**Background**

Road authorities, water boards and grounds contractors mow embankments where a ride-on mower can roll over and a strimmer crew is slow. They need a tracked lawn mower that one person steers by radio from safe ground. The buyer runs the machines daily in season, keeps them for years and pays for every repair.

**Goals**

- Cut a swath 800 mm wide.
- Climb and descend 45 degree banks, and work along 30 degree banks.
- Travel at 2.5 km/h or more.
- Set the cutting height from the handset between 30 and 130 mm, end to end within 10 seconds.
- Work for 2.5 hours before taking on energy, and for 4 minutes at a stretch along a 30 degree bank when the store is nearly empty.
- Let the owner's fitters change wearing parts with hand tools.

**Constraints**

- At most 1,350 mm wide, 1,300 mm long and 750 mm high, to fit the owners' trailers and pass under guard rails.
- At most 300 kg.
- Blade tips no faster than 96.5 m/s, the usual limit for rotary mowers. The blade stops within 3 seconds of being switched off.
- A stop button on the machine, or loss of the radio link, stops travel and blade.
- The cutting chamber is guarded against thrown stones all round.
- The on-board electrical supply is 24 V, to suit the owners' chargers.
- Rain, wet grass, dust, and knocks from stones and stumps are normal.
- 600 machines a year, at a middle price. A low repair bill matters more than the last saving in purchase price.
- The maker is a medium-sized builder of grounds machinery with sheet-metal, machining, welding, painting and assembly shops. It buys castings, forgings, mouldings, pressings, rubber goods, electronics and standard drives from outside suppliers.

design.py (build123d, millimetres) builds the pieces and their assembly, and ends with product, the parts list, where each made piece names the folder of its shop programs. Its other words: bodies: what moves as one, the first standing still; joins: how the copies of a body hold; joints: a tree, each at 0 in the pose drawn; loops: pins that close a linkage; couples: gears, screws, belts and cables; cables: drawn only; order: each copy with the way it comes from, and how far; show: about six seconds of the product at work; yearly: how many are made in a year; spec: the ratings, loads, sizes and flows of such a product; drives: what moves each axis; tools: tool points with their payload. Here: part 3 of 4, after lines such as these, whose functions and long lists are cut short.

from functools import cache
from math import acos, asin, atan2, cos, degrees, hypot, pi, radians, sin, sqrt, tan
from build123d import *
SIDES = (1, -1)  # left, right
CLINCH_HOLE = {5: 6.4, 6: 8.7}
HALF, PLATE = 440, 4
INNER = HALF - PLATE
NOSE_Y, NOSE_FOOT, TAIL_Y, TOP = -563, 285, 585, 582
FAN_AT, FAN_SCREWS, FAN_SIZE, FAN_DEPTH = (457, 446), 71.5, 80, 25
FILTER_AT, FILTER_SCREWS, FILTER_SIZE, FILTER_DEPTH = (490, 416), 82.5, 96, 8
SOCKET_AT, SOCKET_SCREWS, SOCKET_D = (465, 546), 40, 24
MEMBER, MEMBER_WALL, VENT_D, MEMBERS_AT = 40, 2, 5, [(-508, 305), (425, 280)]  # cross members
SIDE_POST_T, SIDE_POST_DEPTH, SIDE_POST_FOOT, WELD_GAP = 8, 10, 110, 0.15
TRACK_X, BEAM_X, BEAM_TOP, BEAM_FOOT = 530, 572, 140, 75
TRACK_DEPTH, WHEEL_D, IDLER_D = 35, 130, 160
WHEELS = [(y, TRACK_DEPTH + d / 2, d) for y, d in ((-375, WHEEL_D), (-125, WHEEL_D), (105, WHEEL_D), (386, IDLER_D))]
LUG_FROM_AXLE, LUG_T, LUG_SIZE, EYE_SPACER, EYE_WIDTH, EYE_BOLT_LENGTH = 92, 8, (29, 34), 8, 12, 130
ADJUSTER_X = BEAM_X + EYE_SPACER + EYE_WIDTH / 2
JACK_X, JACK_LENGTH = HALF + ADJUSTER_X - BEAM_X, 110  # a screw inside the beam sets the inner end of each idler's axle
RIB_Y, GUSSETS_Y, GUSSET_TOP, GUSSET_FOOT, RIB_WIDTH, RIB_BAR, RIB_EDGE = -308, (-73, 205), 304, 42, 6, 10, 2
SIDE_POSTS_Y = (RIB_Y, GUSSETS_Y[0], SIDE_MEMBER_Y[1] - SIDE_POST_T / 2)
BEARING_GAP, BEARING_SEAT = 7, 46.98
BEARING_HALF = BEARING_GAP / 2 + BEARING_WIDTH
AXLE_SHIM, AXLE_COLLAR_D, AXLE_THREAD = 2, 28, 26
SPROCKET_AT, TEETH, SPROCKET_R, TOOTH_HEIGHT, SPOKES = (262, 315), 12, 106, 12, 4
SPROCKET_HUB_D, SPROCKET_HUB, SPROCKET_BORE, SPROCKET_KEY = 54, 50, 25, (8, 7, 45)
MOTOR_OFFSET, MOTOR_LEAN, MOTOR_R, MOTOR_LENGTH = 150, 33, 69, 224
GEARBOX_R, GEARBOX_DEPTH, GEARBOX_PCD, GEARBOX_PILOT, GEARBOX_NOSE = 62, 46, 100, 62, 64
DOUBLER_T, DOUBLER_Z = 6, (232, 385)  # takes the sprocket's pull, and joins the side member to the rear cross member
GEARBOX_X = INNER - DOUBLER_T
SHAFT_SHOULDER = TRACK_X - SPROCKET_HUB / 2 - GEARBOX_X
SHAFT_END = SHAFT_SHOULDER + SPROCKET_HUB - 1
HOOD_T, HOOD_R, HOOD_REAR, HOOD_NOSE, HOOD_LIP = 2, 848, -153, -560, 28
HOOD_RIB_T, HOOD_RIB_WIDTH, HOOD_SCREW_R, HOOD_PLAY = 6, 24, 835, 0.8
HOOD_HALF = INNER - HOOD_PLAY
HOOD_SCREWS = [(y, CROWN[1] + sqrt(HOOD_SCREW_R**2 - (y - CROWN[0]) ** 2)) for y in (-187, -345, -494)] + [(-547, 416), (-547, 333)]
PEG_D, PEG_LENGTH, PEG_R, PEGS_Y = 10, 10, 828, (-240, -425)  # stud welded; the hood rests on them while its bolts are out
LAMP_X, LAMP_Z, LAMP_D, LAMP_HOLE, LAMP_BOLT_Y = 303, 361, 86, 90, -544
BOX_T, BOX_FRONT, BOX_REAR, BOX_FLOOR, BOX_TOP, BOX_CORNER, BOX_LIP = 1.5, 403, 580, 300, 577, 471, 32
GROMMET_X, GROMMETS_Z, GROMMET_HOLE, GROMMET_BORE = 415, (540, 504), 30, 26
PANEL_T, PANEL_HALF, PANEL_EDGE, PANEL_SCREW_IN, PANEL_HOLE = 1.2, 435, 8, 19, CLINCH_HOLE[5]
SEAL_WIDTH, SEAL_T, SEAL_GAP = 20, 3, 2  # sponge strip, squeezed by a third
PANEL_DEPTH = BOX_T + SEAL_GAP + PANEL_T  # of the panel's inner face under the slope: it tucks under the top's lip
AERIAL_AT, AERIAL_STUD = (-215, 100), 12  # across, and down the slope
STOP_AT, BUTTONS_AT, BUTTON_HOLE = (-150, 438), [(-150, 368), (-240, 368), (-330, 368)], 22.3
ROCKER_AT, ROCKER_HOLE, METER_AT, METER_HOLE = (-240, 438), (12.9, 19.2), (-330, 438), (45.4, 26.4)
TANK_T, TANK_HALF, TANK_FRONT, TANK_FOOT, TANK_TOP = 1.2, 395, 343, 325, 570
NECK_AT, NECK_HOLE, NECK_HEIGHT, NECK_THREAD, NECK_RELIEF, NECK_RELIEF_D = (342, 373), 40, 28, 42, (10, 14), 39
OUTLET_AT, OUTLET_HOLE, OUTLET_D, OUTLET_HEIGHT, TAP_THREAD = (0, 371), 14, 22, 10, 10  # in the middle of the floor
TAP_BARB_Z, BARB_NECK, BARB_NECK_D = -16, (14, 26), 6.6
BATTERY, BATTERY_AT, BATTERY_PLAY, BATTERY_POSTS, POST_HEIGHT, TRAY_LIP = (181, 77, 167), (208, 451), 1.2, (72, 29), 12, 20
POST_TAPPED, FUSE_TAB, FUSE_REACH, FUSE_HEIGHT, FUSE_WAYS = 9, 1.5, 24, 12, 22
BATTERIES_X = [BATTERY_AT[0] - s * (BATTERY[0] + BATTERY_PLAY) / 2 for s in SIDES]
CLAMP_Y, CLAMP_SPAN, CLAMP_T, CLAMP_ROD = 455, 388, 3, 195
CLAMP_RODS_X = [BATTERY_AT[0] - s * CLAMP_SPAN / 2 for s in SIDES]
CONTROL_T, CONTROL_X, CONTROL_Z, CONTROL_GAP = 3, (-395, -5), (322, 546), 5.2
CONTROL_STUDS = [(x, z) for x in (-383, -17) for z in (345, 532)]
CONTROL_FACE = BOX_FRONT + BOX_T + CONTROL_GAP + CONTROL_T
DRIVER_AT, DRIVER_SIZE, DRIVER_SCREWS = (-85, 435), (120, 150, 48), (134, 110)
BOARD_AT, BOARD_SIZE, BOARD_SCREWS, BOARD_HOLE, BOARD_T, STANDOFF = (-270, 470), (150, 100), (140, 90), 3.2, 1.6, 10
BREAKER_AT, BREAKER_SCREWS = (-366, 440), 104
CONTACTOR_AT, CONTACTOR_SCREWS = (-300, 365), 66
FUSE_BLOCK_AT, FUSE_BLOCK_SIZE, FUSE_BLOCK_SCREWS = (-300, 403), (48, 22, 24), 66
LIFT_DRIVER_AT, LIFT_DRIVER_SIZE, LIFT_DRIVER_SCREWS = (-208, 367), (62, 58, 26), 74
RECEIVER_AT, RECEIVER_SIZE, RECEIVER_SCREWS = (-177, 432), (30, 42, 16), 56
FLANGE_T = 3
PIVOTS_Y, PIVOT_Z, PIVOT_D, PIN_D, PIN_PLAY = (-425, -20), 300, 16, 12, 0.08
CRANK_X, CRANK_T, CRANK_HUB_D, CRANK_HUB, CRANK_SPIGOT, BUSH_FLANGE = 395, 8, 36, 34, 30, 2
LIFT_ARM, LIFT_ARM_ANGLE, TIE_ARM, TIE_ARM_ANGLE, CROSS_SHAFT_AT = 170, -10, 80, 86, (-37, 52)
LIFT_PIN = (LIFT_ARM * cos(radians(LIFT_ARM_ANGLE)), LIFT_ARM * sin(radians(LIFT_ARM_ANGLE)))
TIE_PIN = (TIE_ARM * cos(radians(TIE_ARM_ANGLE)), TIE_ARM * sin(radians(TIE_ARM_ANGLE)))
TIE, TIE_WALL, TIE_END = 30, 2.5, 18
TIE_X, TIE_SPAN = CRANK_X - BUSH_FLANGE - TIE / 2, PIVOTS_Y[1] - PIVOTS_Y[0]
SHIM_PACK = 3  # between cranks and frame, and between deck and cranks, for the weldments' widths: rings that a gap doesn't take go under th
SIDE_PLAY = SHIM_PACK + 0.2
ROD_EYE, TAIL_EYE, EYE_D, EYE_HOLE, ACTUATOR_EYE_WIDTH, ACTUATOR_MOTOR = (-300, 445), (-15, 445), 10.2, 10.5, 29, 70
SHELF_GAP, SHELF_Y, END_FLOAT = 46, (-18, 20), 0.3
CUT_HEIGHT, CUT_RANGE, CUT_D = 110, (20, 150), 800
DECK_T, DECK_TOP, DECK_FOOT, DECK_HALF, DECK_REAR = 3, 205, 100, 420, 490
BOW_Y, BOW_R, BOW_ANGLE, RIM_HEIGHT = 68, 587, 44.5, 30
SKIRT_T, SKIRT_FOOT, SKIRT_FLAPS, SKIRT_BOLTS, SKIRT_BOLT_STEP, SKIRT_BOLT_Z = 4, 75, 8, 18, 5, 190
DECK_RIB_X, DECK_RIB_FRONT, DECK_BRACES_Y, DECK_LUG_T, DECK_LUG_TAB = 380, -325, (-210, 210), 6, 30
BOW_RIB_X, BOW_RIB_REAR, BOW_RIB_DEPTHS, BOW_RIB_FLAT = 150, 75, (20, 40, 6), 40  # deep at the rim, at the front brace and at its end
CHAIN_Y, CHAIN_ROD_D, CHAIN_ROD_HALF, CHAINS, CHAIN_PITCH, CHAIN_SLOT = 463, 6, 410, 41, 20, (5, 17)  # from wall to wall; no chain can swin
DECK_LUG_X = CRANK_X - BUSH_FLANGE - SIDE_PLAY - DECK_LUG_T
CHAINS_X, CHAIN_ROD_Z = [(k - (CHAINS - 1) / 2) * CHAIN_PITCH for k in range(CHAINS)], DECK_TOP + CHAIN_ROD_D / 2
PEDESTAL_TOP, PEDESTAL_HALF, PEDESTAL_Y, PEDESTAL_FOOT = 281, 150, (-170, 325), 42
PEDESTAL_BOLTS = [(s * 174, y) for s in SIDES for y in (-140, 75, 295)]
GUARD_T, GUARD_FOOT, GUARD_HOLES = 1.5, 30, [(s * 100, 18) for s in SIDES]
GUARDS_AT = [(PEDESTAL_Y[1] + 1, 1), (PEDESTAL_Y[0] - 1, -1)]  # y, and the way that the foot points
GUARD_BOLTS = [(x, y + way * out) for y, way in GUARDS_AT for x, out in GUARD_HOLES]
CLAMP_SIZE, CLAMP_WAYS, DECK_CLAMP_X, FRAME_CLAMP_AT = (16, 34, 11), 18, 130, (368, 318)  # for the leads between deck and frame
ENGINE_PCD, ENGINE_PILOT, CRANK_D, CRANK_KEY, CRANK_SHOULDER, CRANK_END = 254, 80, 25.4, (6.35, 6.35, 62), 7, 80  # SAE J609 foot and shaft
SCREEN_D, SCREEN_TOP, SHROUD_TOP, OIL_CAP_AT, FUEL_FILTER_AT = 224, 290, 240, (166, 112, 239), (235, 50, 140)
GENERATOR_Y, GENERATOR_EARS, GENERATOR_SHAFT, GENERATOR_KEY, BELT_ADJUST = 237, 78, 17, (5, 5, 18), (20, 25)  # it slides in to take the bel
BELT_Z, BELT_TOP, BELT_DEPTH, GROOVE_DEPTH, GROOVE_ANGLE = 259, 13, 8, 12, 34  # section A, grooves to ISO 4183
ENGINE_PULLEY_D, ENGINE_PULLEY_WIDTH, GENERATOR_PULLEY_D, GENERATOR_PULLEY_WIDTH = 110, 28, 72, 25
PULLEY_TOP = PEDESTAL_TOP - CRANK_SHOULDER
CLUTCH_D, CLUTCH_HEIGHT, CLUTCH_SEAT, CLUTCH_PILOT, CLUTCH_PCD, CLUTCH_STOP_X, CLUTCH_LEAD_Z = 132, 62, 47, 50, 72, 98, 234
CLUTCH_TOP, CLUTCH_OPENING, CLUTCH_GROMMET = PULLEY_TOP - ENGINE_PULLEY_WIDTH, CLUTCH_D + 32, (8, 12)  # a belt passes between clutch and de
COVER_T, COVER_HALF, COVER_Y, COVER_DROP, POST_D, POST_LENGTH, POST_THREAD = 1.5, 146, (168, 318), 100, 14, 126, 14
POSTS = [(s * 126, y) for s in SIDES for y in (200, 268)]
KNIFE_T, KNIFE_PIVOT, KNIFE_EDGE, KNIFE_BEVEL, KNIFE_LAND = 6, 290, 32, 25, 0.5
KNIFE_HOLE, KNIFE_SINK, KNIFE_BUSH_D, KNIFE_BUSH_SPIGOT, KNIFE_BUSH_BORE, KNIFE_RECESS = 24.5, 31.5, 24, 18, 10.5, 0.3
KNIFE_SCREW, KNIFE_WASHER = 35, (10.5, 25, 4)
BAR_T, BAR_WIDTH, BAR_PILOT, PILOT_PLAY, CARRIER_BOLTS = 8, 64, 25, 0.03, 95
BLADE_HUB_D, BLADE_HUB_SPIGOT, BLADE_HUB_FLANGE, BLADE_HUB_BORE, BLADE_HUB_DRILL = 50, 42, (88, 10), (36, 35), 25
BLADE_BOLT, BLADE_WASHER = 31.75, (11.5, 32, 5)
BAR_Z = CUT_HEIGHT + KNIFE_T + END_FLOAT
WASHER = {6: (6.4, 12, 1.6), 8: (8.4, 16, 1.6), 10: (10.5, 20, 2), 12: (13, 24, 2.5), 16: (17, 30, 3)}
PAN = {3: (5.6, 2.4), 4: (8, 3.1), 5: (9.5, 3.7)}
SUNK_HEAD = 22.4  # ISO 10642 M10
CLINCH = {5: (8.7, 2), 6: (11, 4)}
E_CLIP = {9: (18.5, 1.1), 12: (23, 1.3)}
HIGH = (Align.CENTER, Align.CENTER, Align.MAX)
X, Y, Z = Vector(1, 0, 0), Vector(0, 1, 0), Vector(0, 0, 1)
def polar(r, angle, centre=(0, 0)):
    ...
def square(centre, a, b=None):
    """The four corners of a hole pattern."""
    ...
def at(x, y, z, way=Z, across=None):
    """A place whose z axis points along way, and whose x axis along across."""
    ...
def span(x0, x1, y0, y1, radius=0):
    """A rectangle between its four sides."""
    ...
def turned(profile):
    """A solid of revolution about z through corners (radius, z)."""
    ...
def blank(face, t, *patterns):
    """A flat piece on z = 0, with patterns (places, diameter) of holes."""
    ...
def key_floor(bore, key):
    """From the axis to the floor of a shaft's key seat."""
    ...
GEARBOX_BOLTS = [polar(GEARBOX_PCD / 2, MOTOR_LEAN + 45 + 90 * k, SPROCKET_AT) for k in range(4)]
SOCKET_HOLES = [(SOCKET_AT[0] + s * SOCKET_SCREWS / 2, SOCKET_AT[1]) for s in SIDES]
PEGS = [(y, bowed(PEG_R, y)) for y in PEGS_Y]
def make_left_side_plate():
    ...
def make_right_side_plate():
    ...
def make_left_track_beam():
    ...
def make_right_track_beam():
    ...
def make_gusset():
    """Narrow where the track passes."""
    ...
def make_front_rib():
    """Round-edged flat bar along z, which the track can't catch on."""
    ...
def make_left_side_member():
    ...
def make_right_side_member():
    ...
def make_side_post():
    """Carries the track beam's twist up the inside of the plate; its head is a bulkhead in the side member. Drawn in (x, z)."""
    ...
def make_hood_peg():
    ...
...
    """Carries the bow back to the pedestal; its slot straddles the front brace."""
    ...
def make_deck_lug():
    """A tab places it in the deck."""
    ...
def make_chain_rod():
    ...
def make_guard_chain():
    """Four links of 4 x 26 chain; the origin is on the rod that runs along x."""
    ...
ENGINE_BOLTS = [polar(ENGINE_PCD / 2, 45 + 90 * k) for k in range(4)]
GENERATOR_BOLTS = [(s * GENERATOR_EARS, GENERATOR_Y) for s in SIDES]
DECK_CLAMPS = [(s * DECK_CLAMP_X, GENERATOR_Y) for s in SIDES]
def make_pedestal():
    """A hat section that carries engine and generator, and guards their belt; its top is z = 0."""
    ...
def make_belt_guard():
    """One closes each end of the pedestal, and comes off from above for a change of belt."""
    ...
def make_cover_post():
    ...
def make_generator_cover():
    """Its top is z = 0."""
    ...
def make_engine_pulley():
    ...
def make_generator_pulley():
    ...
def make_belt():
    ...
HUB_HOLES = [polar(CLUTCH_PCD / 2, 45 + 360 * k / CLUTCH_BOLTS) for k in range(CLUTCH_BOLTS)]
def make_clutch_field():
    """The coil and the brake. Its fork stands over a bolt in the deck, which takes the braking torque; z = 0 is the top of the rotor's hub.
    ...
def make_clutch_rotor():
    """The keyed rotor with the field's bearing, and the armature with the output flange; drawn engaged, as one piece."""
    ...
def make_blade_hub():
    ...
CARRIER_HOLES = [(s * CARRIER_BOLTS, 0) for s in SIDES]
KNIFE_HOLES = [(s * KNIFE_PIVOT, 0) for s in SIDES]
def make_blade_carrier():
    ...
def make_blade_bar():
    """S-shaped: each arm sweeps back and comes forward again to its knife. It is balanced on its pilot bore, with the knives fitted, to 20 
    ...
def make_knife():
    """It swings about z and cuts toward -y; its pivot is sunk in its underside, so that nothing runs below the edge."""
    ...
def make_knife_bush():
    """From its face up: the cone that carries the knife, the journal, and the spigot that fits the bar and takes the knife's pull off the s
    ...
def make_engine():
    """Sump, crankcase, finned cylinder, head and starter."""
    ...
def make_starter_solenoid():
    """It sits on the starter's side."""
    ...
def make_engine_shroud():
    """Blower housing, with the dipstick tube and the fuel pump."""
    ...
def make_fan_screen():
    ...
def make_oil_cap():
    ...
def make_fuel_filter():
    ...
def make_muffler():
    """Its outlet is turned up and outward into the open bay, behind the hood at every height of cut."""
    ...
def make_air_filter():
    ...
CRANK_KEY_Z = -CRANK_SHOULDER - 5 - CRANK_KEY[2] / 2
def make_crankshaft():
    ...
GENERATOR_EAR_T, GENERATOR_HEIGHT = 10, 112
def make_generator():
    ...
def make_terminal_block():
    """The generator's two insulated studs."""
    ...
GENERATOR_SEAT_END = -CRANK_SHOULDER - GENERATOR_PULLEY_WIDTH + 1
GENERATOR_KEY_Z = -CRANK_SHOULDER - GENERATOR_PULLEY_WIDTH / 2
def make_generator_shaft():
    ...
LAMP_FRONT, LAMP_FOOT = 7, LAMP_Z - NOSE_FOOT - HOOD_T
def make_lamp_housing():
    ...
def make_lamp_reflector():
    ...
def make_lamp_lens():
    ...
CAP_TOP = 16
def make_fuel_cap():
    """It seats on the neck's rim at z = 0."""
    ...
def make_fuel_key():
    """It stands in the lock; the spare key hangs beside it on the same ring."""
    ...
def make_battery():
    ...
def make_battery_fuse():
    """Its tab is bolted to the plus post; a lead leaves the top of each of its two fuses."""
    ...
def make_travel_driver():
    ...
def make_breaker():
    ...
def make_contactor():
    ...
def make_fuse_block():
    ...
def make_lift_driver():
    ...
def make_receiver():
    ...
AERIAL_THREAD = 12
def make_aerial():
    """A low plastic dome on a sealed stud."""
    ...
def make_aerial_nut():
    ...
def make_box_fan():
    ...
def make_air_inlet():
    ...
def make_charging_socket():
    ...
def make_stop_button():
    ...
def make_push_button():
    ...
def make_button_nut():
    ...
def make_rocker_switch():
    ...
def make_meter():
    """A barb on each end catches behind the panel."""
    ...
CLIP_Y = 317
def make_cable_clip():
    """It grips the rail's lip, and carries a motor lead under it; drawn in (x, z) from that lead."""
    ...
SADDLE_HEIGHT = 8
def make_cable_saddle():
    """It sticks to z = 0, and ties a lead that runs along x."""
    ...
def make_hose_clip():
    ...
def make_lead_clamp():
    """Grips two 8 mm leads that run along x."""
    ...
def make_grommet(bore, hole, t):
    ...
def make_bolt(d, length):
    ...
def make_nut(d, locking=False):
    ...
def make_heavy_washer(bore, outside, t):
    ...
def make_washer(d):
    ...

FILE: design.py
@cache
def make_pan_screw(d, length):
    head, height = PAN[d]
    with BuildPart() as part:
        add(turned([(0, height), (0.3 * head, height), (head / 2, 0.45 * height), (head / 2, 0), (d / 2, 0), (d / 2, -length), (0, -length)]))
        with Locations((0, 0, height)), PolarLocations(0, 2, angular_range=180):
            Box(0.5 * head, 0.2 * d, 0.6 * height, align=HIGH, mode=Mode.SUBTRACT)
    return part.part

def make_sunk_screw(length):
    """ISO 10642 M10; the top of the head is z = 0."""
    with BuildPart() as part:
        add(turned([(0, 0), (SUNK_HEAD / 2, 0), (5, 5 - SUNK_HEAD / 2), (5, 1 - length), (4, -length), (0, -length)]))
        with BuildSketch():
            RegularPolygon(3, 6, major_radius=False)
        extrude(amount=-4.4, mode=Mode.SUBTRACT)
    return part.part


def make_coach_bolt(length):
    """ISO 8678 M8; its square neck rides in a slot."""
    with BuildPart() as part:
        add(turned([(0, 4), (4, 4), (9, 1), (9, 0), (4, 0), (4, -length), (0, -length)]))
        Box(8.4, 8.4, 3, align=HIGH)
    return part.part


def make_clinch_nut(d):
    body, height = CLINCH[d]
    return turned([(d / 2, -0.9), (CLINCH_HOLE[d] / 2, -0.9), (CLINCH_HOLE[d] / 2, 0), (body / 2, 0), (body / 2, height), (d / 2, height)])


def make_clamp_rod():
    return turned([(0, 0), (3, 0), (3, -CLAMP_ROD), (0, -CLAMP_ROD)])


def make_stud():
    return turned([(0, 0), (3, 0), (3, 20), (0, 20)])


def make_standoff():
    return blank(Circle(2.1), STANDOFF, ([(0, 0)], 3))


def make_e_clip(d):
    outside, t = E_CLIP[d]
    with BuildSketch() as sketch:
        Circle(outside / 2)
        add(span(0, outside, -0.42 * d, 0.42 * d), mode=Mode.SUBTRACT)
    return blank(sketch.sketch, t, ([(0, 0)], d))


# Where the copies stand. Where there is one a side, the left one comes first.

def outward(side, x, y, z, across=None):
    """Faces away from the middle of the machine."""
    return at(side * x, y, z, side * X, across)


def inward(side, x, y, z, across=None):
    return at(side * x, y, z, -side * X, across)


def upright(side, x, t, y=0, z=0):
    """For a flat piece drawn in (y, z) whose inboard face lies at x."""
    return at(x if side > 0 else -x - t, y, z, X, Y)


def athwart(side, x, y, z, t):
    """For a flat piece that stands across the machine, centred on y."""
    return at(side * x, y + side * t / 2, z, -side * Y, side * X)


def on_plate(place, height=0):
    return at(place[0], CONTROL_FACE + height, place[1], Y, -X)


def on_panel(place):
    return at(place[0], BOX_REAR + PANEL_T, place[1], Y, -X)


AXLES = [(s, y, z, d) for s in SIDES for y, z, d in WHEELS]
IDLERS = [(s, *WHEELS[k][:2], inboard) for s in SIDES for k, inboard in ((0, 1), (3, -1))]
ROLLERS = [(s, y, z) for s in SIDES for y, z, _ in WHEELS[1:3]]
ADJUSTER_SEATS = [at(s * ADJUSTER_X, y + k * LUG_FROM_AXLE + f * LUG_T / 2, z, f * Y, Z) for s, y, z, k in IDLERS for f in (-1, 1)]
JACK_SEATS = [at(s * JACK_X, y + k * LUG_FROM_AXLE + f * LUG_T / 2, z, f * Y, Z) for s, y, z, k in IDLERS for f in (-1, 1)]
BEARINGS = [outward(s, TRACK_X + x, y, z) for s, y, z, _ in AXLES for x in (-BEARING_HALF, BEARING_GAP / 2)]
MOTOR_WAY = Vector(0, *polar(1, 90 + MOTOR_LEAN))
SHAFTS = [outward(s, GEARBOX_X, *SPROCKET_AT, Z) for s in SIDES]
PIVOTS = [(s, y, PIVOT_Z) for s in SIDES for y in PIVOTS_Y]
TIE_PINS = [(s, y + TIE_PIN[0], z + TIE_PIN[1]) for s, y, z in PIVOTS]
DECK_PINS = [(s, y + LIFT_PIN[0], z + LIFT_PIN[1]) for s, y, z in PIVOTS]
CRANK_FACE = CRANK_X + CRANK_T
# Link pins: grip, and +1 where the head lies outboard; only the front tie pins can be reached through the side windows.
LINK_PINS = [(*p, TIE_GRIP, way) for p, way in zip(TIE_PINS, 2 * SIDES)] + [(*p, DECK_GRIP, -1) for p in DECK_PINS]
LINK_HEADS = [(at(s * (CRANK_FACE + END_FLOAT + (0 if way > 0 else WASHER[12][2] - grip)), y, z, s * way * X, Z), grip) for s, y, z, grip, way in LINK_PINS]
ACTUATORS = [at(s * TIE_X, *TAIL_EYE, X, -Y) for s in SIDES]
CHEEKS_X = (TIE_X + TIE / 2, TIE_X - TIE / 2 - PLATE)
ENGINE, GENERATOR = Pos(0, 0, PEDESTAL_TOP), Pos(0, GENERATOR_Y, PEDESTAL_TOP)
FILTER_WAY = (Vector(FUEL_FILTER_AT) - Vector(183, 10, 192)).normalized()
COVER_TOP = PEDESTAL_TOP + POST_LENGTH + COVER_T
LAMPS = [at(s * LAMP_X, HOOD_NOSE, LAMP_Z, -Y) for s in SIDES]
BATTERY_FOOT = BOX_FLOOR + 2 * BOX_T
BATTERY_TOP = BATTERY_FOOT + BATTERY[2]
POSTS_Y, POSTS_Z = BATTERY_AT[1] + BATTERY_POSTS[1], BATTERY_TOP + POST_HEIGHT
PLUS_POST, LINK_FROM, LINK_TO, MINUS_POST = [x - s * BATTERY_POSTS[0] for x in BATTERIES_X for s in SIDES]
BUTTONS = [on_panel(p) for p in (STOP_AT, *BUTTONS_AT)]
# A lamp's lead runs along the side plate through these places (y, z), with a saddle between each two; an actuator's lead has one on its shelf.
LAMP_RUN = [Vector(INNER - SADDLE_HEIGHT, y, z) for y, z in ((-490, 448), (-340, 512), (-160, 544), (20, 500))]
LIFT_LEAD = Vector(414, 22, TAIL_EYE[1] + SHELF_GAP / 2 + PLATE + SADDLE_HEIGHT)
SADDLES = [place for s in SIDES for place in (*[inward(s, INNER, (a.Y + b.Y) / 2, (a.Z + b.Z) / 2, b - a) for a, b in zip(LAMP_RUN, LAMP_RUN[1:])],
                                              at(s * LIFT_LEAD.X, LIFT_LEAD.Y, LIFT_LEAD.Z - SADDLE_HEIGHT, Z, Y))]
FILTER_TOP = Vector(0, 0, PEDESTAL_TOP) + Vector(FUEL_FILTER_AT) + FILTER_WAY * 26
LEAD_CLAMPS = [at(x, y, PEDESTAL_TOP) for x, y in DECK_CLAMPS] + [inward(s, GEARBOX_X, *FRAME_CLAMP_AT, Z) for s in SIDES]
SEALS_X = [s * (INNER - SEAL_WIDTH / 2) for s in SIDES]
WASHER_SEAT = CLUTCH_TOP - CLUTCH_SEAT

if __name__ == "__main__":
    gusset, front_rib, tension_lug, cross_member, pivot_boss, actuator_boss = make_gusset(), make_front_rib(), make_tension_lug(), make_cross_member(), make_pivot_boss(), make_actuator_boss()
    road_wheel, rear_idler, axle, axle_sleeve, bearing_spacer = make_road_wheel(), make_rear_idler(), make_axle(), make_axle_sleeve(), make_bearing_spacer()
    inner_ring, outer_ring, circlip, eye_bolt, eye_spacer = make_inner_ring(), make_outer_ring(), make_circlip(), make_eye_bolt(), make_eye_spacer()
    gearmotor, gearmotor_shaft, sprocket, sprocket_key, sprocket_washer, track = make_gearmotor(), make_gearmotor_shaft(), make_sprocket(), make_key(SPROCKET_KEY), make_sprocket_washer(), make_track()
    front_crank, rear_crank, crank_hub, tie_bar, tie_cheek = make_front_crank(), make_rear_crank(), make_crank_hub(), make_tie_bar(), make_tie_cheek()
    actuator_case, actuator_tube, actuator_motor, actuator_rod = make_actuator_case(), make_actuator_tube(), make_actuator_motor(), make_actuator_rod()
    pivot_bush, link_bush = make_bush(PIVOT_D, PIVOT_BUSH_D, PIVOT_BUSH_LENGTH), make_bush(PIN_D, LINK_BUSH_D, CRANK_T)
    pivot_pin, tie_pin, deck_pin, pivot_clip, link_clip = make_pivot_pin(), make_tie_pin(), make_deck_pin(), make_e_clip(12), make_e_clip(9)
    deck_rib, deck_brace, deck_lug, guard_chain, cover_post, knife, knife_bush = make_deck_rib(), make_deck_brace(), make_deck_lug(), make_guard_chain(), make_cover_post(), make_knife(), make_knife_bush()
    hood_rib, lamp_housing, lamp_reflector, lamp_lens, tank_end = make_hood_rib(), make_lamp_housing(), make_lamp_reflector(), make_lamp_lens(), make_tank_end()
    battery, grommet, push_button, button_nut, stud, standoff = make_battery(), make_grommet(GROMMET_BORE, GROMMET_HOLE, BOX_T), make_push_button(), make_button_nut(), make_stud(), make_standoff()
    gearbox_doubler, side_post, hood_peg, actuator_shelf, actuator_cheek = make_gearbox_doubler(), make_side_post(), make_hood_peg(), make_actuator_shelf(), make_actuator_cheek()
    axle_shim, pivot_shim, deck_shim, belt_guard, sump_tube = make_axle_shim(), make_shim_pack(PIVOT_D), make_shim_pack(PIN_D), make_belt_guard(), make_sump_tube()
    panel_ledge, side_seal, lead_clamp, coach_bolt, bow_rib = make_panel_ledge(), make_side_seal(), make_lead_clamp(), make_coach_bolt(30), make_bow_rib()
    knife_screw, knife_washer = make_sunk_screw(KNIFE_SCREW), make_heavy_washer(*KNIFE_WASHER)
    cable_saddle, hose_clip = make_cable_saddle(), make_hose_clip()
    clinch_5, clinch_6 = make_clinch_nut(5), make_clinch_nut(6)

    assembly = Compound(children=[
        Location((HALF, 0, 0)) * make_left_side_plate(),  # Left side plate-1
        Location((-HALF, 0, 0)) * make_right_side_plate(),  # Right side plate-1
        Location((HALF, 0, 0)) * make_left_track_beam(),  # Left track beam-1
        Location((-HALF, 0, 0)) * make_right_track_beam(),  # Right track beam-1
        *[athwart(s, HALF, y, BEAM_TOP, PLATE) * gusset for s in SIDES for y in GUSSETS_Y],  # Gusset
        *[Location((s * (HALF + RIB_WIDTH / 2), RIB_Y, (BEAM_TOP + GUSSET_TOP) / 2)) * front_rib for s in SIDES],  # Front rib
        *[athwart(s, x, y + k * LUG_FROM_AXLE, z, LUG_T) * tension_lug for x in (BEAM_X, HALF) for s, y, z, k in IDLERS],  # Tension lug
        Location((INNER, 0, 0)) * make_left_side_member(),  # Left side member-1
        Location((-INNER, 0, 0)) * make_right_side_member(),  # Right side member-1
        *[athwart(s, INNER, y, 0, SIDE_POST_T) * side_post for s in SIDES for y in SIDE_POSTS_Y],  # Side post
        *[inward(s, INNER - PEG_LENGTH / 2, y, z) * hood_peg for s in SIDES for y, z in PEGS],  # Hood peg
        *[Location((0, y, z)) * cross_member for y, z in MEMBERS_AT],  # Cross member
        *[inward(s, HALF, y, z) * pivot_boss for s, y, z in PIVOTS],  # Pivot boss
        *[inward(s, INNER, *TAIL_EYE) * actuator_boss for s in SIDES],  # Actuator boss
        *[at(s * INNER, TAIL_EYE[0], TAIL_EYE[1] + k * (SHELF_GAP + PLATE) / 2 - s * PLATE / 2, s * Z, s * X) * actuator_shelf for s in SIDES for k in (1, -1)],  # Actuator shelf
        *[upright(s, CHEEKS_X[1], PLATE, *TAIL_EYE) * actuator_cheek for s in SIDES],  # Actuator cheek
        *[upright(s, GEARBOX_X, DOUBLER_T) * gearbox_doubler for s in SIDES],  # Gearbox doubler
        Location() * make_box_tray(),  # Box tray-1
        Location() * make_box_top(),  # Box top-1
        *[Location((x, 0, 0)) * panel_ledge for x in SEALS_X],  # Panel ledge
        *[Location((x, 0, 0)) * side_seal for x in SEALS_X],  # Side seal
        at(0, *down_slope(PANEL_SCREW_IN, BOX_T + SEAL_T), SLOPE_NORMAL) * make_top_seal(),  # Top seal-1
        *[seat * at(0, 0, -depth, -Z) * clinch_5 for seats, depth in ((TOP_SEATS, PANEL_DEPTH), (FOOT_SEATS, BOX_T)) for seat in seats],  # Panel nut
        *[at(x, BOX_FRONT + BOX_T, z, Y) * clinch_6 for x, z in TANK_BOLTS],  # Tank nut
        *[at(x, BOX_FRONT, z, Y) * stud for x, z in CONTROL_STUDS],  # Control stud
        *[at(x, BOX_FRONT, z, Y) * grommet for x, z in GROMMETS],  # Grommet
        *[athwart(s, GROMMET_X, CLIP_Y, GROMMETS_Z[0] + 4, 0) * make_cable_clip() for s in SIDES],  # Cable clip
        *[place * cable_saddle for place in SADDLES],  # Cable saddle
        *[place * lead_clamp for place in LEAD_CLAMPS],  # Lead clamp
        *[place * Pos(0, 0, CLAMP_SIZE[2]) * make_pan_screw(5, 16) for place in LEAD_CLAMPS],  # Clamp screw

        *[outward(s, TRACK_X, y, z) * road_wheel for s, y, z, d in AXLES if d == WHEEL_D],  # Road wheel
        *[outward(s, TRACK_X, y, z) * rear_idler for s, y, z, d in AXLES if d == IDLER_D],  # Rear idler
        *[place * inner_ring for place in BEARINGS],  # Bearing inner ring
        *[place * outer_ring for place in BEARINGS],  # Bearing outer ring
        *[outward(s, TRACK_X - BEARING_GAP / 2, y, z) * bearing_spacer for s, y, z, _ in AXLES],  # Bearing spacer
        *[outward(s, TRACK_X + BEARING_HALF + 0.05, y, z) * circlip for s, y, z, _ in AXLES],  # Circlip
        *[outward(s, HALF + AXLE_SHIM, y, z) * axle for s, y, z, _ in AXLES],  # Axle
        *[outward(s, HALF, y, z) * axle_shim for s, y, z, _ in AXLES],  # Axle shim
        *[outward(s, TRACK_X + BEARING_HALF, y, z) * axle_sleeve for s, y, z, _ in AXLES],  # Axle sleeve
        *[inward(s, INNER, y, z) * make_washer(10) for s, y, z, _ in AXLES],  # Inner axle washer
        *[inward(s, INNER - WASHER[10][2], y, z) * make_bolt(10, 25) for s, y, z, _ in AXLES],  # Inner axle bolt
        *[outward(s, BEAM_X, y, z) * make_washer(10) for s, y, z in ROLLERS],  # Roller washer
        *[outward(s, BEAM_X + WASHER[10][2], y, z) * make_bolt(10, 25) for s, y, z in ROLLERS],  # Roller bolt
        *[outward(s, BEAM_X, y, z) * eye_spacer for s, y, z, _ in IDLERS],  # Eye spacer
        *[outward(s, ADJUSTER_X, y, z, k * Y) * eye_bolt for s, y, z, k in IDLERS],  # Eye bolt
        *[outward(s, ADJUSTER_X + EYE_WIDTH / 2, y, z) * make_washer(10) for s, y, z, _ in IDLERS],  # Idler washer
        *[outward(s, ADJUSTER_X + EYE_WIDTH / 2 + WASHER[10][2], y, z) * make_bolt(10, 45) for s, y, z, _ in IDLERS],  # Idler bolt
        *[seat * make_washer(10) for seat in ADJUSTER_SEATS],  # Adjuster washer
        *[seat * Pos(0, 0, WASHER[10][2]) * make_nut(10) for seat in ADJUSTER_SEATS],  # Adjuster nut
        *[at(s * JACK_X, y + k * (AXLE_COLLAR_D / 2 + JACK_LENGTH), z, k * Y, Z) * make_bolt(10, JACK_LENGTH) for s, y, z, k in IDLERS],  # Jack screw
        *[seat * make_nut(10) for seat in JACK_SEATS],  # Jack nut

        *[outward(s, GEARBOX_X, *SPROCKET_AT, MOTOR_WAY.cross(s * X)) * gearmotor for s in SIDES],  # Gearmotor
        *[shaft * gearmotor_shaft for shaft in SHAFTS],  # Gearmotor shaft
        *[outward(s, HALF, y, z) * make_bolt(8, 25) for s in SIDES for y, z in GEARBOX_BOLTS],  # Gearbox bolt
        *[shaft * Pos(key_floor(SPROCKET_BORE, SPROCKET_KEY), 0, TRACK_X - GEARBOX_X) * sprocket_key for shaft in SHAFTS],  # Sprocket key
        *[shaft * Pos(0, 0, TRACK_X - GEARBOX_X) * sprocket for shaft in SHAFTS],  # Sprocket
        *[shaft * Pos(0, 0, SHAFT_SHOULDER + SPROCKET_HUB) * sprocket_washer for shaft in SHAFTS],  # Sprocket washer
        *[shaft * Pos(0, 0, SHAFT_SHOULDER + SPROCKET_HUB + PLATE) * make_bolt(10, 25) for shaft in SHAFTS],  # Sprocket bolt
        *[at(s * TRACK_X, 0, 0, X, Y) * track for s in SIDES],  # Track

        *[upright(s, CRANK_X, CRANK_T, PIVOTS_Y[0], PIVOT_Z) * front_crank for s in SIDES],  # Front crank
        *[upright(s, CRANK_X, CRANK_T, PIVOTS_Y[1], PIVOT_Z) * rear_crank for s in SIDES],  # Rear crank
        *[inward(s, CRANK_FACE, y, z) * crank_hub for s, y, z in PIVOTS],  # Crank hub
        Location((0, PIVOTS_Y[0] + CROSS_SHAFT_AT[0], PIVOT_Z + CROSS_SHAFT_AT[1])) * make_cross_shaft(),  # Cross shaft-1
        *[place * pivot_bush for s, y, z in PIVOTS for place in (inward(s, CRANK_FACE, y, z), outward(s, CRANK_FACE - CRANK_HUB, y, z))],  # Pivot bush
        *[outward(s, CRANK_X, y, z) * link_bush for s, y, z, *_ in LINK_PINS],  # Link bush
        *[outward(s, HALF, y, z) * pivot_pin for s, y, z in PIVOTS],  # Pivot pin
        *[outward(s, CRANK_FACE + BUSH_FLANGE + (SIDE_PLAY - SHIM_PACK) / 2, y, z) * pivot_shim for s, y, z in PIVOTS],  # Pivot shim
        *[inward(s, CRANK_X - BUSH_FLANGE - (SIDE_PLAY - SHIM_PACK) / 2, y, z) * deck_shim for s, y, z in DECK_PINS],  # Deck shim
        *[outward(s, HALF - PIVOT_GRIP, y, z) * make_washer(16) for s, y, z in PIVOTS],  # Pivot washer
        *[inward(s, HALF - PIVOT_GRIP - 0.1, y, z, -Z) * pivot_clip for s, y, z in PIVOTS],  # Pivot clip
        *[at(s * TIE_X, sum(PIVOTS_Y) / 2 + TIE_PIN[0], PIVOT_Z + TIE_PIN[1], X, Y) * tie_bar for s in SIDES],  # Tie bar
        *[upright(s, x, PLATE, *ROD_EYE) * tie_cheek for s in SIDES for x in CHEEKS_X],  # Tie cheek
        *[head * tie_pin for head, _ in LINK_HEADS[:4]],  # Tie pin
        *[head * deck_pin for head, _ in LINK_HEADS[4:]],  # Deck pin
        *[head * Pos(0, 0, -grip) * make_washer(12) for head, grip in LINK_HEADS],  # Link washer
        *[head * at(0, 0, -grip - 0.1, -Z, -X) * link_clip for head, grip in LINK_HEADS],  # Link clip
        *[place * actuator_case for place in ACTUATORS],  # Actuator case
        *[place * actuator_tube for place in ACTUATORS],  # Actuator tube
        *[place * at(ACTUATOR_MOTOR, 0, 0, way) * actuator_motor for place, way in zip(ACTUATORS, (-Z, -Y))],  # Actuator motor
        *[at(s * TIE_X, *ROD_EYE, X, -Y) * actuator_rod for s in SIDES],  # Actuator rod
        *[outward(s, HALF, *TAIL_EYE) * make_bolt(10, 100) for s in SIDES],  # Tail bolt
        *[outward(s, CHEEKS_X[0] + PLATE, *ROD_EYE) * make_bolt(10, 55) for s in SIDES],  # Rod bolt
        *[inward(s, CHEEKS_X[1], *eye) * make_nut(10, True) for eye in (TAIL_EYE, ROD_EYE) for s in SIDES],  # Actuator nut

        Location((0, 0, DECK_TOP)) * make_deck(),  # Deck-1
        Location() * make_deck_rim(),  # Deck rim-1
        *[upright(s, DECK_RIB_X - PLATE / 2, PLATE) * deck_rib for s in SIDES],  # Deck rib
        *[athwart(1, 0, y, DECK_TOP - DECK_T, PLATE) * deck_brace for y in DECK_BRACES_Y],  # Deck brace
        *[upright(s, BOW_RIB_X - DECK_T / 2, DECK_T) * bow_rib for s in SIDES],  # Bow rib
        *[upright(s, DECK_LUG_X, DECK_LUG_T, y, z) * deck_lug for s, y, z in DECK_PINS],  # Deck lug
        Location() * make_skirt(),  # Skirt-1
        Location() * make_skirt_strip(),  # Skirt strip-1
        *[on_bow(BOW_R + SKIRT_T + DECK_T, a, SKIRT_BOLT_Z) * make_bolt(6, 20) for a in SKIRT_ANGLES],  # Skirt bolt
        *[on_bow(BOW_R - DECK_T - 0.03, a, SKIRT_BOLT_Z, True) * make_nut(6, True) for a in SKIRT_ANGLES],  # Skirt nut
        at(0, CHAIN_Y, CHAIN_ROD_Z, X) * make_chain_rod(),  # Chain rod-1
        *[Location((x, CHAIN_Y, CHAIN_ROD_Z)) * guard_chain for x in CHAINS_X],  # Guard chain
        ENGINE * make_pedestal(),  # Pedestal-1
        *[at(x, y, DECK_TOP + PLATE) * make_bolt(8, 20) for x, y in PEDESTAL_BOLTS],  # Pedestal bolt
        *[at(x, y, DECK_TOP - DECK_T, -Z) * make_nut(8, True) for x, y in PEDESTAL_BOLTS],  # Pedestal nut
        *[at(0, y, DECK_TOP, Z, way * X) * belt_guard for y, way in GUARDS_AT],  # Belt guard
        *[at(x, y, DECK_TOP + GUARD_T) * make_bolt(6, 12) for x, y in GUARD_BOLTS],  # Guard bolt
        *[at(x, y, DECK_TOP - DECK_T, -Z) * clinch_6 for x, y in GUARD_BOLTS],  # Guard nut
        ENGINE * make_engine(),  # Engine-1
        ENGINE * make_starter_solenoid(),  # Starter solenoid-1
        ENGINE * make_engine_shroud(),  # Engine shroud-1
        ENGINE * make_fan_screen(),  # Fan screen-1
        ENGINE * Pos(OIL_CAP_AT) * make_oil_cap(),  # Oil cap-1
        ENGINE * Plane(FUEL_FILTER_AT, z_dir=FILTER_WAY).location * make_fuel_filter(),  # Fuel filter-1
        ENGINE * make_muffler(),  # Muffler-1
        ENGINE * make_air_filter(),  # Air filter-1
        ENGINE * make_crankshaft(),  # Crankshaft-1
        *[at(x, y, PEDESTAL_TOP - PLATE, -Z) * make_bolt(10, 25) for x, y in ENGINE_BOLTS],  # Engine bolt
        ENGINE * Pos(key_floor(CRANK_D, CRANK_KEY), 0, CRANK_KEY_Z) * make_key(CRANK_KEY),  # Crank key-1
        Location((0, 0, PULLEY_TOP)) * make_engine_pulley(),  # Engine pulley-1
        GENERATOR * make_generator(),  # Generator-1
        GENERATOR * make_terminal_block(),  # Terminal block-1
        GENERATOR * make_generator_shaft(),  # Generator shaft-1
        *[at(x, y, PEDESTAL_TOP - PLATE, -Z) * coach_bolt for x, y in GENERATOR_BOLTS],  # Generator bolt
        *[at(x, y, PEDESTAL_TOP + GENERATOR_EAR_T) * make_washer(8) for x, y in GENERATOR_BOLTS],  # Generator washer
        *[at(x, y, PEDESTAL_TOP + GENERATOR_EAR_T + WASHER[8][2]) * make_nut(8, True) for x, y in GENERATOR_BOLTS],  # Generator nut
        GENERATOR * Pos(key_floor(GENERATOR_SHAFT, GENERATOR_KEY), 0, GENERATOR_KEY_Z) * make_key(GENERATOR_KEY),  # Generator key-1
        Location((0, GENERATOR_Y, PULLEY_TOP)) * make_generator_pulley(),  # Generator pulley-1
        at(0, GENERATOR_Y, PULLEY_TOP - GENERATOR_PULLEY_WIDTH, -Z) * make_washer(12),  # Pulley washer-1
        at(0, GENERATOR_Y, PULLEY_TOP - GENERATOR_PULLEY_WIDTH - WASHER[12][2], -Z) * make_nut(12, True),  # Pulley nut-1
        Location((0, 0, BELT_Z)) * make_belt(),  # Belt-1
        *[Location((x, y, PEDESTAL_TOP)) * cover_post for x, y in POSTS],  # Cover post
        *[at(x, y, PEDESTAL_TOP - PLATE, -Z) * make_bolt(6, 16) for x, y in POSTS],  # Post bolt

        Location((0, 0, COVER_TOP)) * make_generator_cover(),  # Generator cover-1
        *[at(x, y, COVER_TOP) * make_bolt(6, 12) for x, y in POSTS],  # Cover bolt
        Location((0, 0, CLUTCH_TOP)) * make_clutch_field(),  # Clutch field-1
        Location((0, 0, CLUTCH_TOP)) * make_clutch_rotor(),  # Clutch rotor-1
        at(CLUTCH_STOP_X, 0, DECK_TOP - DECK_T, -Z) * make_bolt(10, 45),  # Reaction bolt-1
        at(CLUTCH_STOP_X, 0, DECK_TOP) * make_nut(10, True),  # Reaction nut-1
        at(-PEDESTAL_HALF, 0, CLUTCH_LEAD_Z, X) * make_grommet(*CLUTCH_GROMMET, PLATE),  # Clutch grommet-1
        Location((0, 0, BAR_Z + BAR_T)) * make_blade_hub(),  # Blade hub-1
        *[at(x, y, CLUTCH_TOP - CLUTCH_HEIGHT - BLADE_HUB_FLANGE[1], -Z) * make_bolt(8, 20) for x, y in HUB_HOLES],  # Hub bolt
        Location((0, 0, BAR_Z + BAR_T)) * make_blade_carrier(),  # Blade carrier-1
        Location((0, 0, BAR_Z)) * make_blade_bar(),  # Blade bar-1
        at(0, 0, WASHER_SEAT, -Z) * make_heavy_washer(*BLADE_WASHER),  # Blade washer-1
        at(0, 0, WASHER_SEAT - BLADE_WASHER[2], -Z) * make_bolt(11.11, BLADE_BOLT),  # Blade bolt-1
        *[at(x, y, BAR_Z, -Z) * make_bolt(12, 35) for x, y in CARRIER_HOLES],  # Carrier bolt
        *[at(x, y, BAR_Z + 2 * BAR_T) * make_nut(12, True) for x, y in CARRIER_HOLES],  # Carrier nut
        *[at(s * KNIFE_PIVOT, 0, CUT_HEIGHT, Z, s * X) * knife for s in SIDES],  # Knife
        *[at(x, y, CUT_HEIGHT + KNIFE_RECESS) * knife_bush for x, y in KNIFE_HOLES],  # Knife bush
        *[at(x, y, CUT_HEIGHT + KNIFE_RECESS, -Z) * knife_screw for x, y in KNIFE_HOLES],  # Knife bolt
        *[at(x, y, BAR_Z + BAR_T) * knife_washer for x, y in KNIFE_HOLES],  # Knife washer
        *[at(x, y, BAR_Z + BAR_T + KNIFE_WASHER[2]) * make_nut(10, True) for x, y in KNIFE_HOLES],  # Knife nut

        Location() * make_tank_shell(),  # Tank shell-1
        *[upright(s, TANK_HALF - TANK_T, TANK_T, TANK_FRONT + TANK_T, TANK_FOOT + TANK_T) * tank_end for s in SIDES],  # Tank end
        at(0, BOX_FRONT, 0, -Y) * make_tank_back(),  # Tank back-1
        Location((*NECK_AT, TANK_TOP)) * make_filler_neck(),  # Filler neck-1
        OUTLET * make_tank_outlet(),  # Tank outlet-1
        Location() * make_tank_sump(),  # Tank sump-1
        *[Location(place) * sump_tube for place in FEEDS_AT],  # Sump tube
        FUEL_TAP * make_fuel_tap(),  # Fuel tap-1
        *[place * hose_clip for place in (FUEL_TAP * at(sum(BARB_NECK) / 2, 0, TAP_BARB_Z, X), Plane(FILTER_TOP + FILTER_WAY * 5, z_dir=FILTER_WAY).location)],  # Hose clip
        *[at(x, TANK_REAR, z, -Y) * make_bolt(6, 10) for x, z in TANK_BOLTS],  # Tank bolt
        Location((*NECK_AT, TANK_TOP + NECK_HEIGHT)) * make_fuel_cap(),  # Fuel cap-1
        Location((*NECK_AT, TANK_TOP + NECK_HEIGHT + CAP_TOP)) * make_fuel_key(),  # Fuel key-1

        Location((*BATTERY_AT, BOX_FLOOR + BOX_T)) * make_battery_tray(),  # Battery tray-1
        *[Location((x, BATTERY_AT[1], BATTERY_FOOT)) * battery for x in BATTERIES_X],  # Battery
        Location((PLUS_POST, POSTS_Y, POSTS_Z)) * make_battery_fuse(),  # Battery fuse-1
        *[at(x, POSTS_Y, POSTS_Z + lug) * make_bolt(5, 8) for x, lug in ((PLUS_POST, FUSE_TAB), (LINK_FROM, 0), (LINK_TO, 0), (MINUS_POST, 0))],  # Terminal bolt
        Location((BATTERY_AT[0], CLAMP_Y, BATTERY_TOP)) * make_battery_clamp(),  # Battery clamp-1
        *[at(x, CLAMP_Y, BOX_FLOOR - 10, -Z) * make_clamp_rod() for x in CLAMP_RODS_X],  # Clamp rod
        *[at(x, CLAMP_Y, z, way) * make_nut(6, True) for z, way in ((BOX_FLOOR, -Z), (BATTERY_TOP + CLAMP_T, Z)) for x in CLAMP_RODS_X],  # Clamp nut
        *[on_plate(p, -CONTROL_T - CONTROL_GAP) * make_nut(6) for p in CONTROL_STUDS],  # Spacer nut
        at(0, CONTROL_FACE, 0, -Y) * make_control_plate(),  # Control plate-1
        *[on_plate(p) * make_nut(6, True) for p in CONTROL_STUDS],  # Control nut
        on_plate(DRIVER_AT) * make_travel_driver(),  # Travel driver-1
        on_plate(BREAKER_AT) * make_breaker(),  # Breaker-1
        on_plate(CONTACTOR_AT) * make_contactor(),  # Contactor-1
        on_plate(FUSE_BLOCK_AT) * make_fuse_block(),  # Fuse block-1
        on_plate(LIFT_DRIVER_AT) * make_lift_driver(),  # Lift driver-1
        on_plate(RECEIVER_AT) * make_receiver(),  # Receiver-1
        *[on_plate(p, FLANGE_T) * make_pan_screw(4, 8) for p in CONTROL_SCREWS],  # Unit screw
        *[on_plate(p, -CONTROL_T) * standoff for p in BOARD_HOLES],  # Standoff
        on_plate(BOARD_AT, STANDOFF - CONTROL_T) * make_main_board(),  # Main board-1
        *[on_plate(p, STANDOFF - CONTROL_T + BOARD_T) * make_pan_screw(3, 8) for p in BOARD_HOLES],  # Board screw
        inward(-1, INNER, *FAN_AT) * make_box_fan(),  # Box fan-1
        *[inward(-1, INNER - FAN_DEPTH, y, z) * make_pan_screw(4, 40) for y, z in square(FAN_AT, FAN_SCREWS)],  # Fan screw
        *[outward(-1, HALF, y, z) * make_nut(4, True) for y, z in square(FAN_AT, FAN_SCREWS)],  # Fan nut
        outward(1, HALF, *FILTER_AT) * make_air_inlet(),  # Air inlet-1
        *[outward(1, HALF + FILTER_DEPTH, y, z) * make_pan_screw(4, 20) for y, z in square(FILTER_AT, FILTER_SCREWS)],  # Inlet screw
        outward(1, HALF, *SOCKET_AT) * make_charging_socket(),  # Charging socket-1
        *[outward(1, HALF + FLANGE_T, y, z) * make_pan_screw(4, 16) for y, z in SOCKET_HOLES],  # Socket screw
        *[inward(1, INNER, y, z) * make_nut(4, True) for y, z in square(FILTER_AT, FILTER_SCREWS) + SOCKET_HOLES],  # Side nut
        Location() * make_rear_panel(),  # Rear panel-1
        *[seat * Pos(0, 0, lap) * make_pan_screw(5, 10) for seats, lap in ((TOP_SEATS, 0), (FOOT_SEATS, PANEL_T)) for seat in seats],  # Panel screw
        AERIAL * make_aerial(),  # Aerial-1
        AERIAL * at(0, 0, -PANEL_T, -Z) * make_aerial_nut(),  # Aerial nut-1
        BUTTONS[0] * make_stop_button(),  # Stop button-1
        *[place * push_button for place in BUTTONS[1:]],  # Push button
        *[place * at(0, 0, -PANEL_T, -Z) * button_nut for place in BUTTONS],  # Button nut
        on_panel(ROCKER_AT) * Rot(0, 0, 90) * make_rocker_switch(),  # Rocker switch-1
        on_panel(METER_AT) * make_meter(),  # Meter-1

        Location() * make_hood(),  # Hood-1
        *[upright(s, HOOD_HALF - HOOD_RIB_T, HOOD_RIB_T) * hood_rib for s in SIDES],  # Hood rib
        Location() * make_middle_mesh(),  # Middle mesh-1
        Location() * make_left_mesh(),  # Left mesh-1
        Location() * make_right_mesh(),  # Right mesh-1
        *[outward(s, HALF, y, z) * make_washer(6) for s in SIDES for y, z in HOOD_SCREWS],  # Hood washer
        *[outward(s, HALF + WASHER[6][2], y, z) * make_bolt(6, 12) for s in SIDES for y, z in HOOD_SCREWS],  # Hood bolt
        *[place * lamp_housing for place in LAMPS],  # Lamp housing
        *[place * lamp_reflector for place in LAMPS],  # Lamp reflector
        *[place * lamp_lens for place in LAMPS],  # Lamp lens
        *[at(s * LAMP_X, LAMP_BOLT_Y, NOSE_FOOT, -Z) * make_bolt(6, 12) for s in SIDES],  # Lamp bolt
    ])


# The product

RED, BLACK, ZINC, GOLD, PLASTIC = "#cf1418 paint", "black paint", "zinc steel", "#c4ab62 zinc", "black plastic"
STEEL, THIN, IRON = "mild steel S235", "steel DC01", "ductile iron"


def made(material, finish, *names, **more):
    return {name: {"folder": name.lower().replace(" ", "_"), "material": material, "finish": finish, **more} for name in names}


def bought(what, *names, **more):
    return {name: {"bought": what, **more} for name in names}


def thread(d, pitch, start, end, male=False):
    return {"male": male, "d": d, "pitch": pitch, "from": list(start), "to": list(end)}


def some(name, *numbers):
    return [f"{name}-{k}" for k in numbers]


def every(name, count):
    return some(name, *range(1, count + 1))


def put(copies, way=None, travel=40, **more):
    step = {"put": [copies] if isinstance(copies, str) else copies, **more}
    return step | {"from": list(way), "travel": travel} if way else step


def group(name, *steps):
    return {"group": name, "steps": list(steps)}


def hinge(name, on, moves, place, axis=X, **more):
    return {"name": name, "type": "hinge", "on": on, "moves": moves, "at": list(place), "axis": list(axis), **more}


ENGINE_NAME = "petrol engine: single-cylinder motor 452 cc 9.2 kW at 3600 rpm, vertical shaft, 24 V electric start, automatic choke, fuel cut-off solenoid, spark arrester, fixed governor sealed at 2200 rpm"
CLUTCH_NAME = "electromagnetic blade clutch-brake 24 V 50 W, 110 N m, spring brake 16 N m, bore 25.4"
GEARMOTOR_NAME = "brushless gear motor 24 V 1000 W, 3000 rpm, 40:1, with spring-applied brake and Hall sensors"
ACTUATOR_NAME = "linear actuator 24 V 90 W, 2500 N, self-locking, with worm motor and limit switches set to 63 mm of stroke"
GENERATOR_NAME = "generator 28 V 1500 W with rectifier and regulator"
LAMP_NAME, CAP_NAME = "round LED lamp 24 V 12 W with sealed plug", "locking fuel cap M42 x 2 with roll-over vent valve and key"
ENGINE_PARTS = ["Engine-1", "Starter solenoid-1", "Engine shroud-1", "Fan screen-1", "Oil cap-1", "Fuel filter-1", "Muffler-1", "Air filter-1", "Crankshaft-1"]

pieces = {
    # These take a side knock on a front idler
    **made("structural steel S355", RED, "Left side plate", "Right side plate", "Left track beam", "Right track beam", "Left side member", "Right side member", "Side post", "Front rib", "Tension lug"),
    **made(STEEL, RED, "Gusset", "Cross member", "Pivot boss", "Actuator boss",
           "Actuator shelf", "Actuator cheek", "Hood peg", "Gearbox doubler", "Box tray", "Box top", "Panel ledge", "Battery tray", "Hood", "Hood rib"),
    **made(THIN, RED, "Rear panel"),
    **made(THIN, "#a5141c paint", "Middle mesh", "Left mesh", "Right mesh"),
    **made(STEEL, BLACK, "Front crank", "Rear crank", "Crank hub", "Cross shaft", "Tie bar", "Tie cheek", "Deck", "Deck rim", "Deck rib", "Deck brace", "Deck lug", "Skirt strip",
           "Chain rod", "Pedestal", "Belt guard", "Blade hub", "Blade carrier", "Tank outlet", "Sump tube", "Battery clamp", "Eye spacer"),
    **made(STEEL, BLACK, "Filler neck", threads=[thread(NECK_THREAD, 2, (0, 0, NECK_HEIGHT), (0, 0, NECK_RELIEF[1]), True)]),
    **made(THIN, BLACK, "Tank shell", "Tank end", "Tank back", "Tank sump", "Generator cover"),
    **made(IRON, ZINC, "Road wheel", "Rear idler"),
    **made(IRON, BLACK, "Sprocket"),
    **made("steel C45", ZINC, "Axle"),
    **made("steel C45", GOLD, "Pivot pin", "Tie pin", "Deck pin"),
    **made(STEEL, ZINC, "Axle sleeve", "Axle shim", "Bearing spacer", "Sprocket washer", "Cover post", "Control plate", "Engine pulley", "Generator pulley"),
    **made("structural steel S355", BLACK, "Blade bar"),
    **made("alloy steel 42CrMo4", "orange paint", "Knife"),
    **made("alloy steel 42CrMo4", "blackened steel", "Knife bush"),
    **made("rubber NR", "black rubber", "Skirt"),
    **made("FR4", "green", "Main board"),
    **made(STEEL, BLACK, "Bow rib"),

    **bought("rubber track 150 x 60 x 37", "Track", material="rubber", finish="black rubber", grams=10500),
    **bought(GEARMOTOR_NAME, "Gearmotor", material="aluminium A380", finish="#26282b paint", grams=9300,
             threads=[thread(8, 1.25, (*polar(GEARBOX_PCD / 2, 45 + 90 * k), 0), (*polar(GEARBOX_PCD / 2, 45 + 90 * k), -20)) for k in range(4)]),
    **bought(GEARMOTOR_NAME, "Gearmotor shaft", material="alloy steel 42CrMo4", finish="steel", grams=700, threads=[thread(10, 1.5, (0, 0, SHAFT_END), (0, 0, SHAFT_END - 25))]),
    **bought(ACTUATOR_NAME, "Actuator case", material="aluminium A380", finish="#26282b paint", grams=450),
    **bought(ACTUATOR_NAME, "Actuator tube", material="aluminium 6063-T6", finish="aluminium", grams=180),
    **bought(ACTUATOR_NAME, "Actuator motor", material=THIN, finish="#26282b paint", grams=800),
    **bought(ACTUATOR_NAME, "Actuator rod", material="stainless steel 304", finish="aluminium", grams=300),
    **bought(ENGINE_NAME, "Engine", material="aluminium A380", finish="#4a4c4f paint", grams=27700, threads=[thread(10, 1.5, (x, y, 0), (x, y, 26)) for x, y in ENGINE_BOLTS]),
    **bought(ENGINE_NAME, "Starter solenoid", material="PA6-GF30", finish=PLASTIC, grams=120),
    **bought(ENGINE_NAME, "Engine shroud", material="PA6-GF30", finish="#2b2e33 plastic", grams=1500),
    **bought(ENGINE_NAME, "Fan screen", material="PA6-GF30", finish="#2b2e33 plastic", grams=200),
    **bought(ENGINE_NAME, "Oil cap", material="PA6", finish="yellow plastic", grams=40),
    **bought(ENGINE_NAME, "Fuel filter", material="PA6", finish="white plastic", grams=20),
    **bought(ENGINE_NAME, "Muffler", material=THIN, finish=BLACK, grams=2000),
    **bought(ENGINE_NAME, "Air filter", material="PP", finish=PLASTIC, grams=600),
    **bought(ENGINE_NAME, "Crankshaft", material="alloy steel 42CrMo4", finish="steel", grams=800, threads=[thread(11.11, 1.27, (0, 0, -CRANK_END), (0, 0, 28 - CRANK_END))]),
    **bought(CLUTCH_NAME, "Clutch field", material=STEEL, finish=ZINC, grams=1200),
    **bought(CLUTCH_NAME, "Clutch rotor", material=STEEL, finish=ZINC, grams=1900, threads=[thread(8, 1.25, (x, y, -CLUTCH_HEIGHT), (x, y, 15 - CLUTCH_HEIGHT)) for x, y in HUB_HOLES]),
    **bought(GENERATOR_NAME, "Generator", material="aluminium A380", finish="aluminium", grams=5500),
    **bought(GENERATOR_NAME, "Terminal block", material="PA6-GF30", finish=PLASTIC, grams=15),
    **bought(GENERATOR_NAME, "Generator shaft", material="steel C45", finish="steel", grams=280, threads=[thread(12, 1.75, (0, 0, GENERATOR_SEAT_END), (0, 0, GENERATOR_SEAT_END - 19), True)]),
    **bought("cogged V-belt AX28", "Belt", material="rubber CR", finish="black rubber", grams=90),
    **bought(LAMP_NAME, "Lamp housing", material="aluminium A380", finish=BLACK, grams=200,
             threads=[thread(6, 1, (0, -LAMP_FOOT, HOOD_NOSE - LAMP_BOLT_Y), (0, 13 - LAMP_FOOT, HOOD_NOSE - LAMP_BOLT_Y))]),
    **bought(LAMP_NAME, "Lamp reflector", material="PC", finish="chrome", grams=30),
    **bought(LAMP_NAME, "Lamp lens", material="PC", finish="clear", grams=30),
    **bought(CAP_NAME, "Fuel cap", material="aluminium 6061-T6", finish="#1488d0 paint", grams=130, threads=[thread(NECK_THREAD, 2, (0, 0, 0), (0, 0, -12))]),
    **bought(CAP_NAME, "Fuel key", material="PA6", finish=PLASTIC, grams=10),  # key, ring and spare key are one piece, and come out of the lock
    **bought("sealed lead-acid battery 12 V 20 Ah", "Battery", material="ABS", finish=PLASTIC, grams=6300,
             threads=[thread(5, 0.8, (s * BATTERY_POSTS[0], BATTERY_POSTS[1], BATTERY[2] + POST_HEIGHT), (s * BATTERY_POSTS[0], BATTERY_POSTS[1], BATTERY[2] + POST_HEIGHT - POST_TAPPED)) for s in SIDES]),
    **bought("battery terminal fuses 150 A and 100 A, 32 V, in their dual holder", "Battery fuse", material="PA6 V0", finish="red plastic", grams=60),
    **bought("two-way blade fuse block 32 V with fuses 10 A and 20 A", "Fuse block", material="PA6 V0", finish=PLASTIC, grams=35),
    **bought("two-channel DC motor driver 24 V, 2 x 10 A, with soft start and a current limit of 5 A a channel", "Lift driver", material="aluminium 6063-T6", finish=BLACK, grams=110),
    **bought("two-channel brushless motor driver 24 V, 2 x 50 A, 2 x 90 A peak, with fan and brake outputs", "Travel driver", material="aluminium 6063-T6", finish=BLACK, grams=1000),
    # The breaker's lever, the fan's rotor and the buttons move, but are drawn fixed
    **bought("DC circuit breaker 125 A on its rail", "Breaker", material="PA6 V0", finish="white plastic", grams=180),
    **bought("DC contactor 150 A, coil 24 V 6 W", "Contactor", material="PA6 V0", finish=PLASTIC, grams=250),
    **bought("radio receiver 2.4 GHz, 5 V, eight channels on one serial line, with fail-safe and aerial socket", "Receiver", material="ABS", finish=PLASTIC, grams=20),  # its handset is left out
    **bought("dome aerial 2.4 GHz with sealed M12 stud and coaxial lead", "Aerial", material="ASA", finish=PLASTIC, grams=35, threads=[thread(AERIAL_STUD, 1, (0, 0, 0), (0, 0, -AERIAL_THREAD), True)]),
    **bought("panel nut M12 x 1", "Aerial nut", material="brass C360", finish="nickel", threads=[thread(AERIAL_STUD, 1, (0, 0, 0), (0, 0, 4))]),
    **bought("fan 80 x 80 x 25, 24 V 2 W", "Box fan", material="PBT-GF30", finish=PLASTIC, grams=80),
    **bought("fan guard 92 mm with dust mat", "Air inlet", material="ASA", finish=PLASTIC, grams=35),
    **bought("charging socket 30 V 10 A with flap", "Charging socket", material="PA6", finish=PLASTIC, grams=25),
    **bought("emergency stop switch 22 mm, 10 A, twist release", "Stop button", material="PA6", finish="red plastic", grams=50, threads=[thread(22, 1, (0, 0, 0), (0, 0, -14), True)]),
    **bought("push button switch 22 mm, 3 A", "Push button", material="PA6", finish="green plastic", grams=30, threads=[thread(22, 1, (0, 0, 0), (0, 0, -14), True)]),
    **bought("panel nut M22 x 1", "Button nut", material="PA6", finish=PLASTIC, grams=3, threads=[thread(22, 1, (0, 0, 0), (0, 0, 4))]),
    **bought("SWITCH rocker", "Rocker switch"),
    **bought("snap-in battery meter 24 V, 48 x 29", "Meter", material="ABS", finish=PLASTIC, grams=20),
    **bought("membrane grommet for a 30 mm hole", "Grommet", material="rubber EPDM", finish="black rubber"),  # each lead pierces the membrane, which is left out
    **bought("rubber grommet 8 mm for a 12 mm hole", "Clutch grommet", material="rubber EPDM", finish="black rubber"),
    **bought("self-adhesive closed-cell EPDM foam seal 20 x 3", "Top seal", "Side seal", material="foam", finish="black rubber"),
    **bought("twin cord grip for 8 mm leads, one M5 screw", "Lead clamp", material="PA6", finish=PLASTIC),
    **bought("fuel tap M10 with seal and strainer, for 6 mm hose", "Fuel tap", material="zinc", finish=ZINC, grams=55, threads=[thread(TAP_THREAD, 1.5, (0, 0, 0), (0, 0, 8), True)]),  # its lever turns, but is drawn fixed and open
    **bought("shim washers DIN 988 16 x 22, a pack of 3 mm", "Pivot shim", material="spring steel", finish="steel"),
    **bought("shim washers DIN 988 12 x 18, a pack of 3 mm", "Deck shim", material="spring steel", finish="steel"),
    **bought("edge clip with cord grip, for 4 mm sheet", "Cable clip", material="PA6", finish=PLASTIC),
    **bought("self-adhesive cord grip 25 x 16 with cable tie", "Cable saddle", material="PA6", finish=PLASTIC),
    **bought("spring band hose clip 10 mm", "Hose clip", material="spring steel", finish=ZINC),
    **bought("welded chain 4 x 26, four links", "Guard chain", material=STEEL, finish=BLACK),  # the links swing, but are drawn as one rigid piece
    **bought("ball bearing 6204-2RS C3, 20 x 47 x 14", "Bearing inner ring", "Bearing outer ring", material="bearing steel 100Cr6", finish="steel"),
    **bought("circlip DIN 472 47 x 1.75", "Circlip", material="spring steel", finish="blackened steel", flexible=True),
    **bought("flanged bronze bush 16 x 20 x 12", "Pivot bush", material="sintered bronze", finish="bronze"),
    **bought("flanged bronze bush 12 x 16 x 8", "Link bush", material="sintered bronze", finish="bronze"),
    **bought("parallel key DIN 6885 8 x 7 x 45", "Sprocket key", material="steel C45", finish="steel"),
    **bought("parallel key 1/4 inch x 62", "Crank key", material="steel C45", finish="steel"),
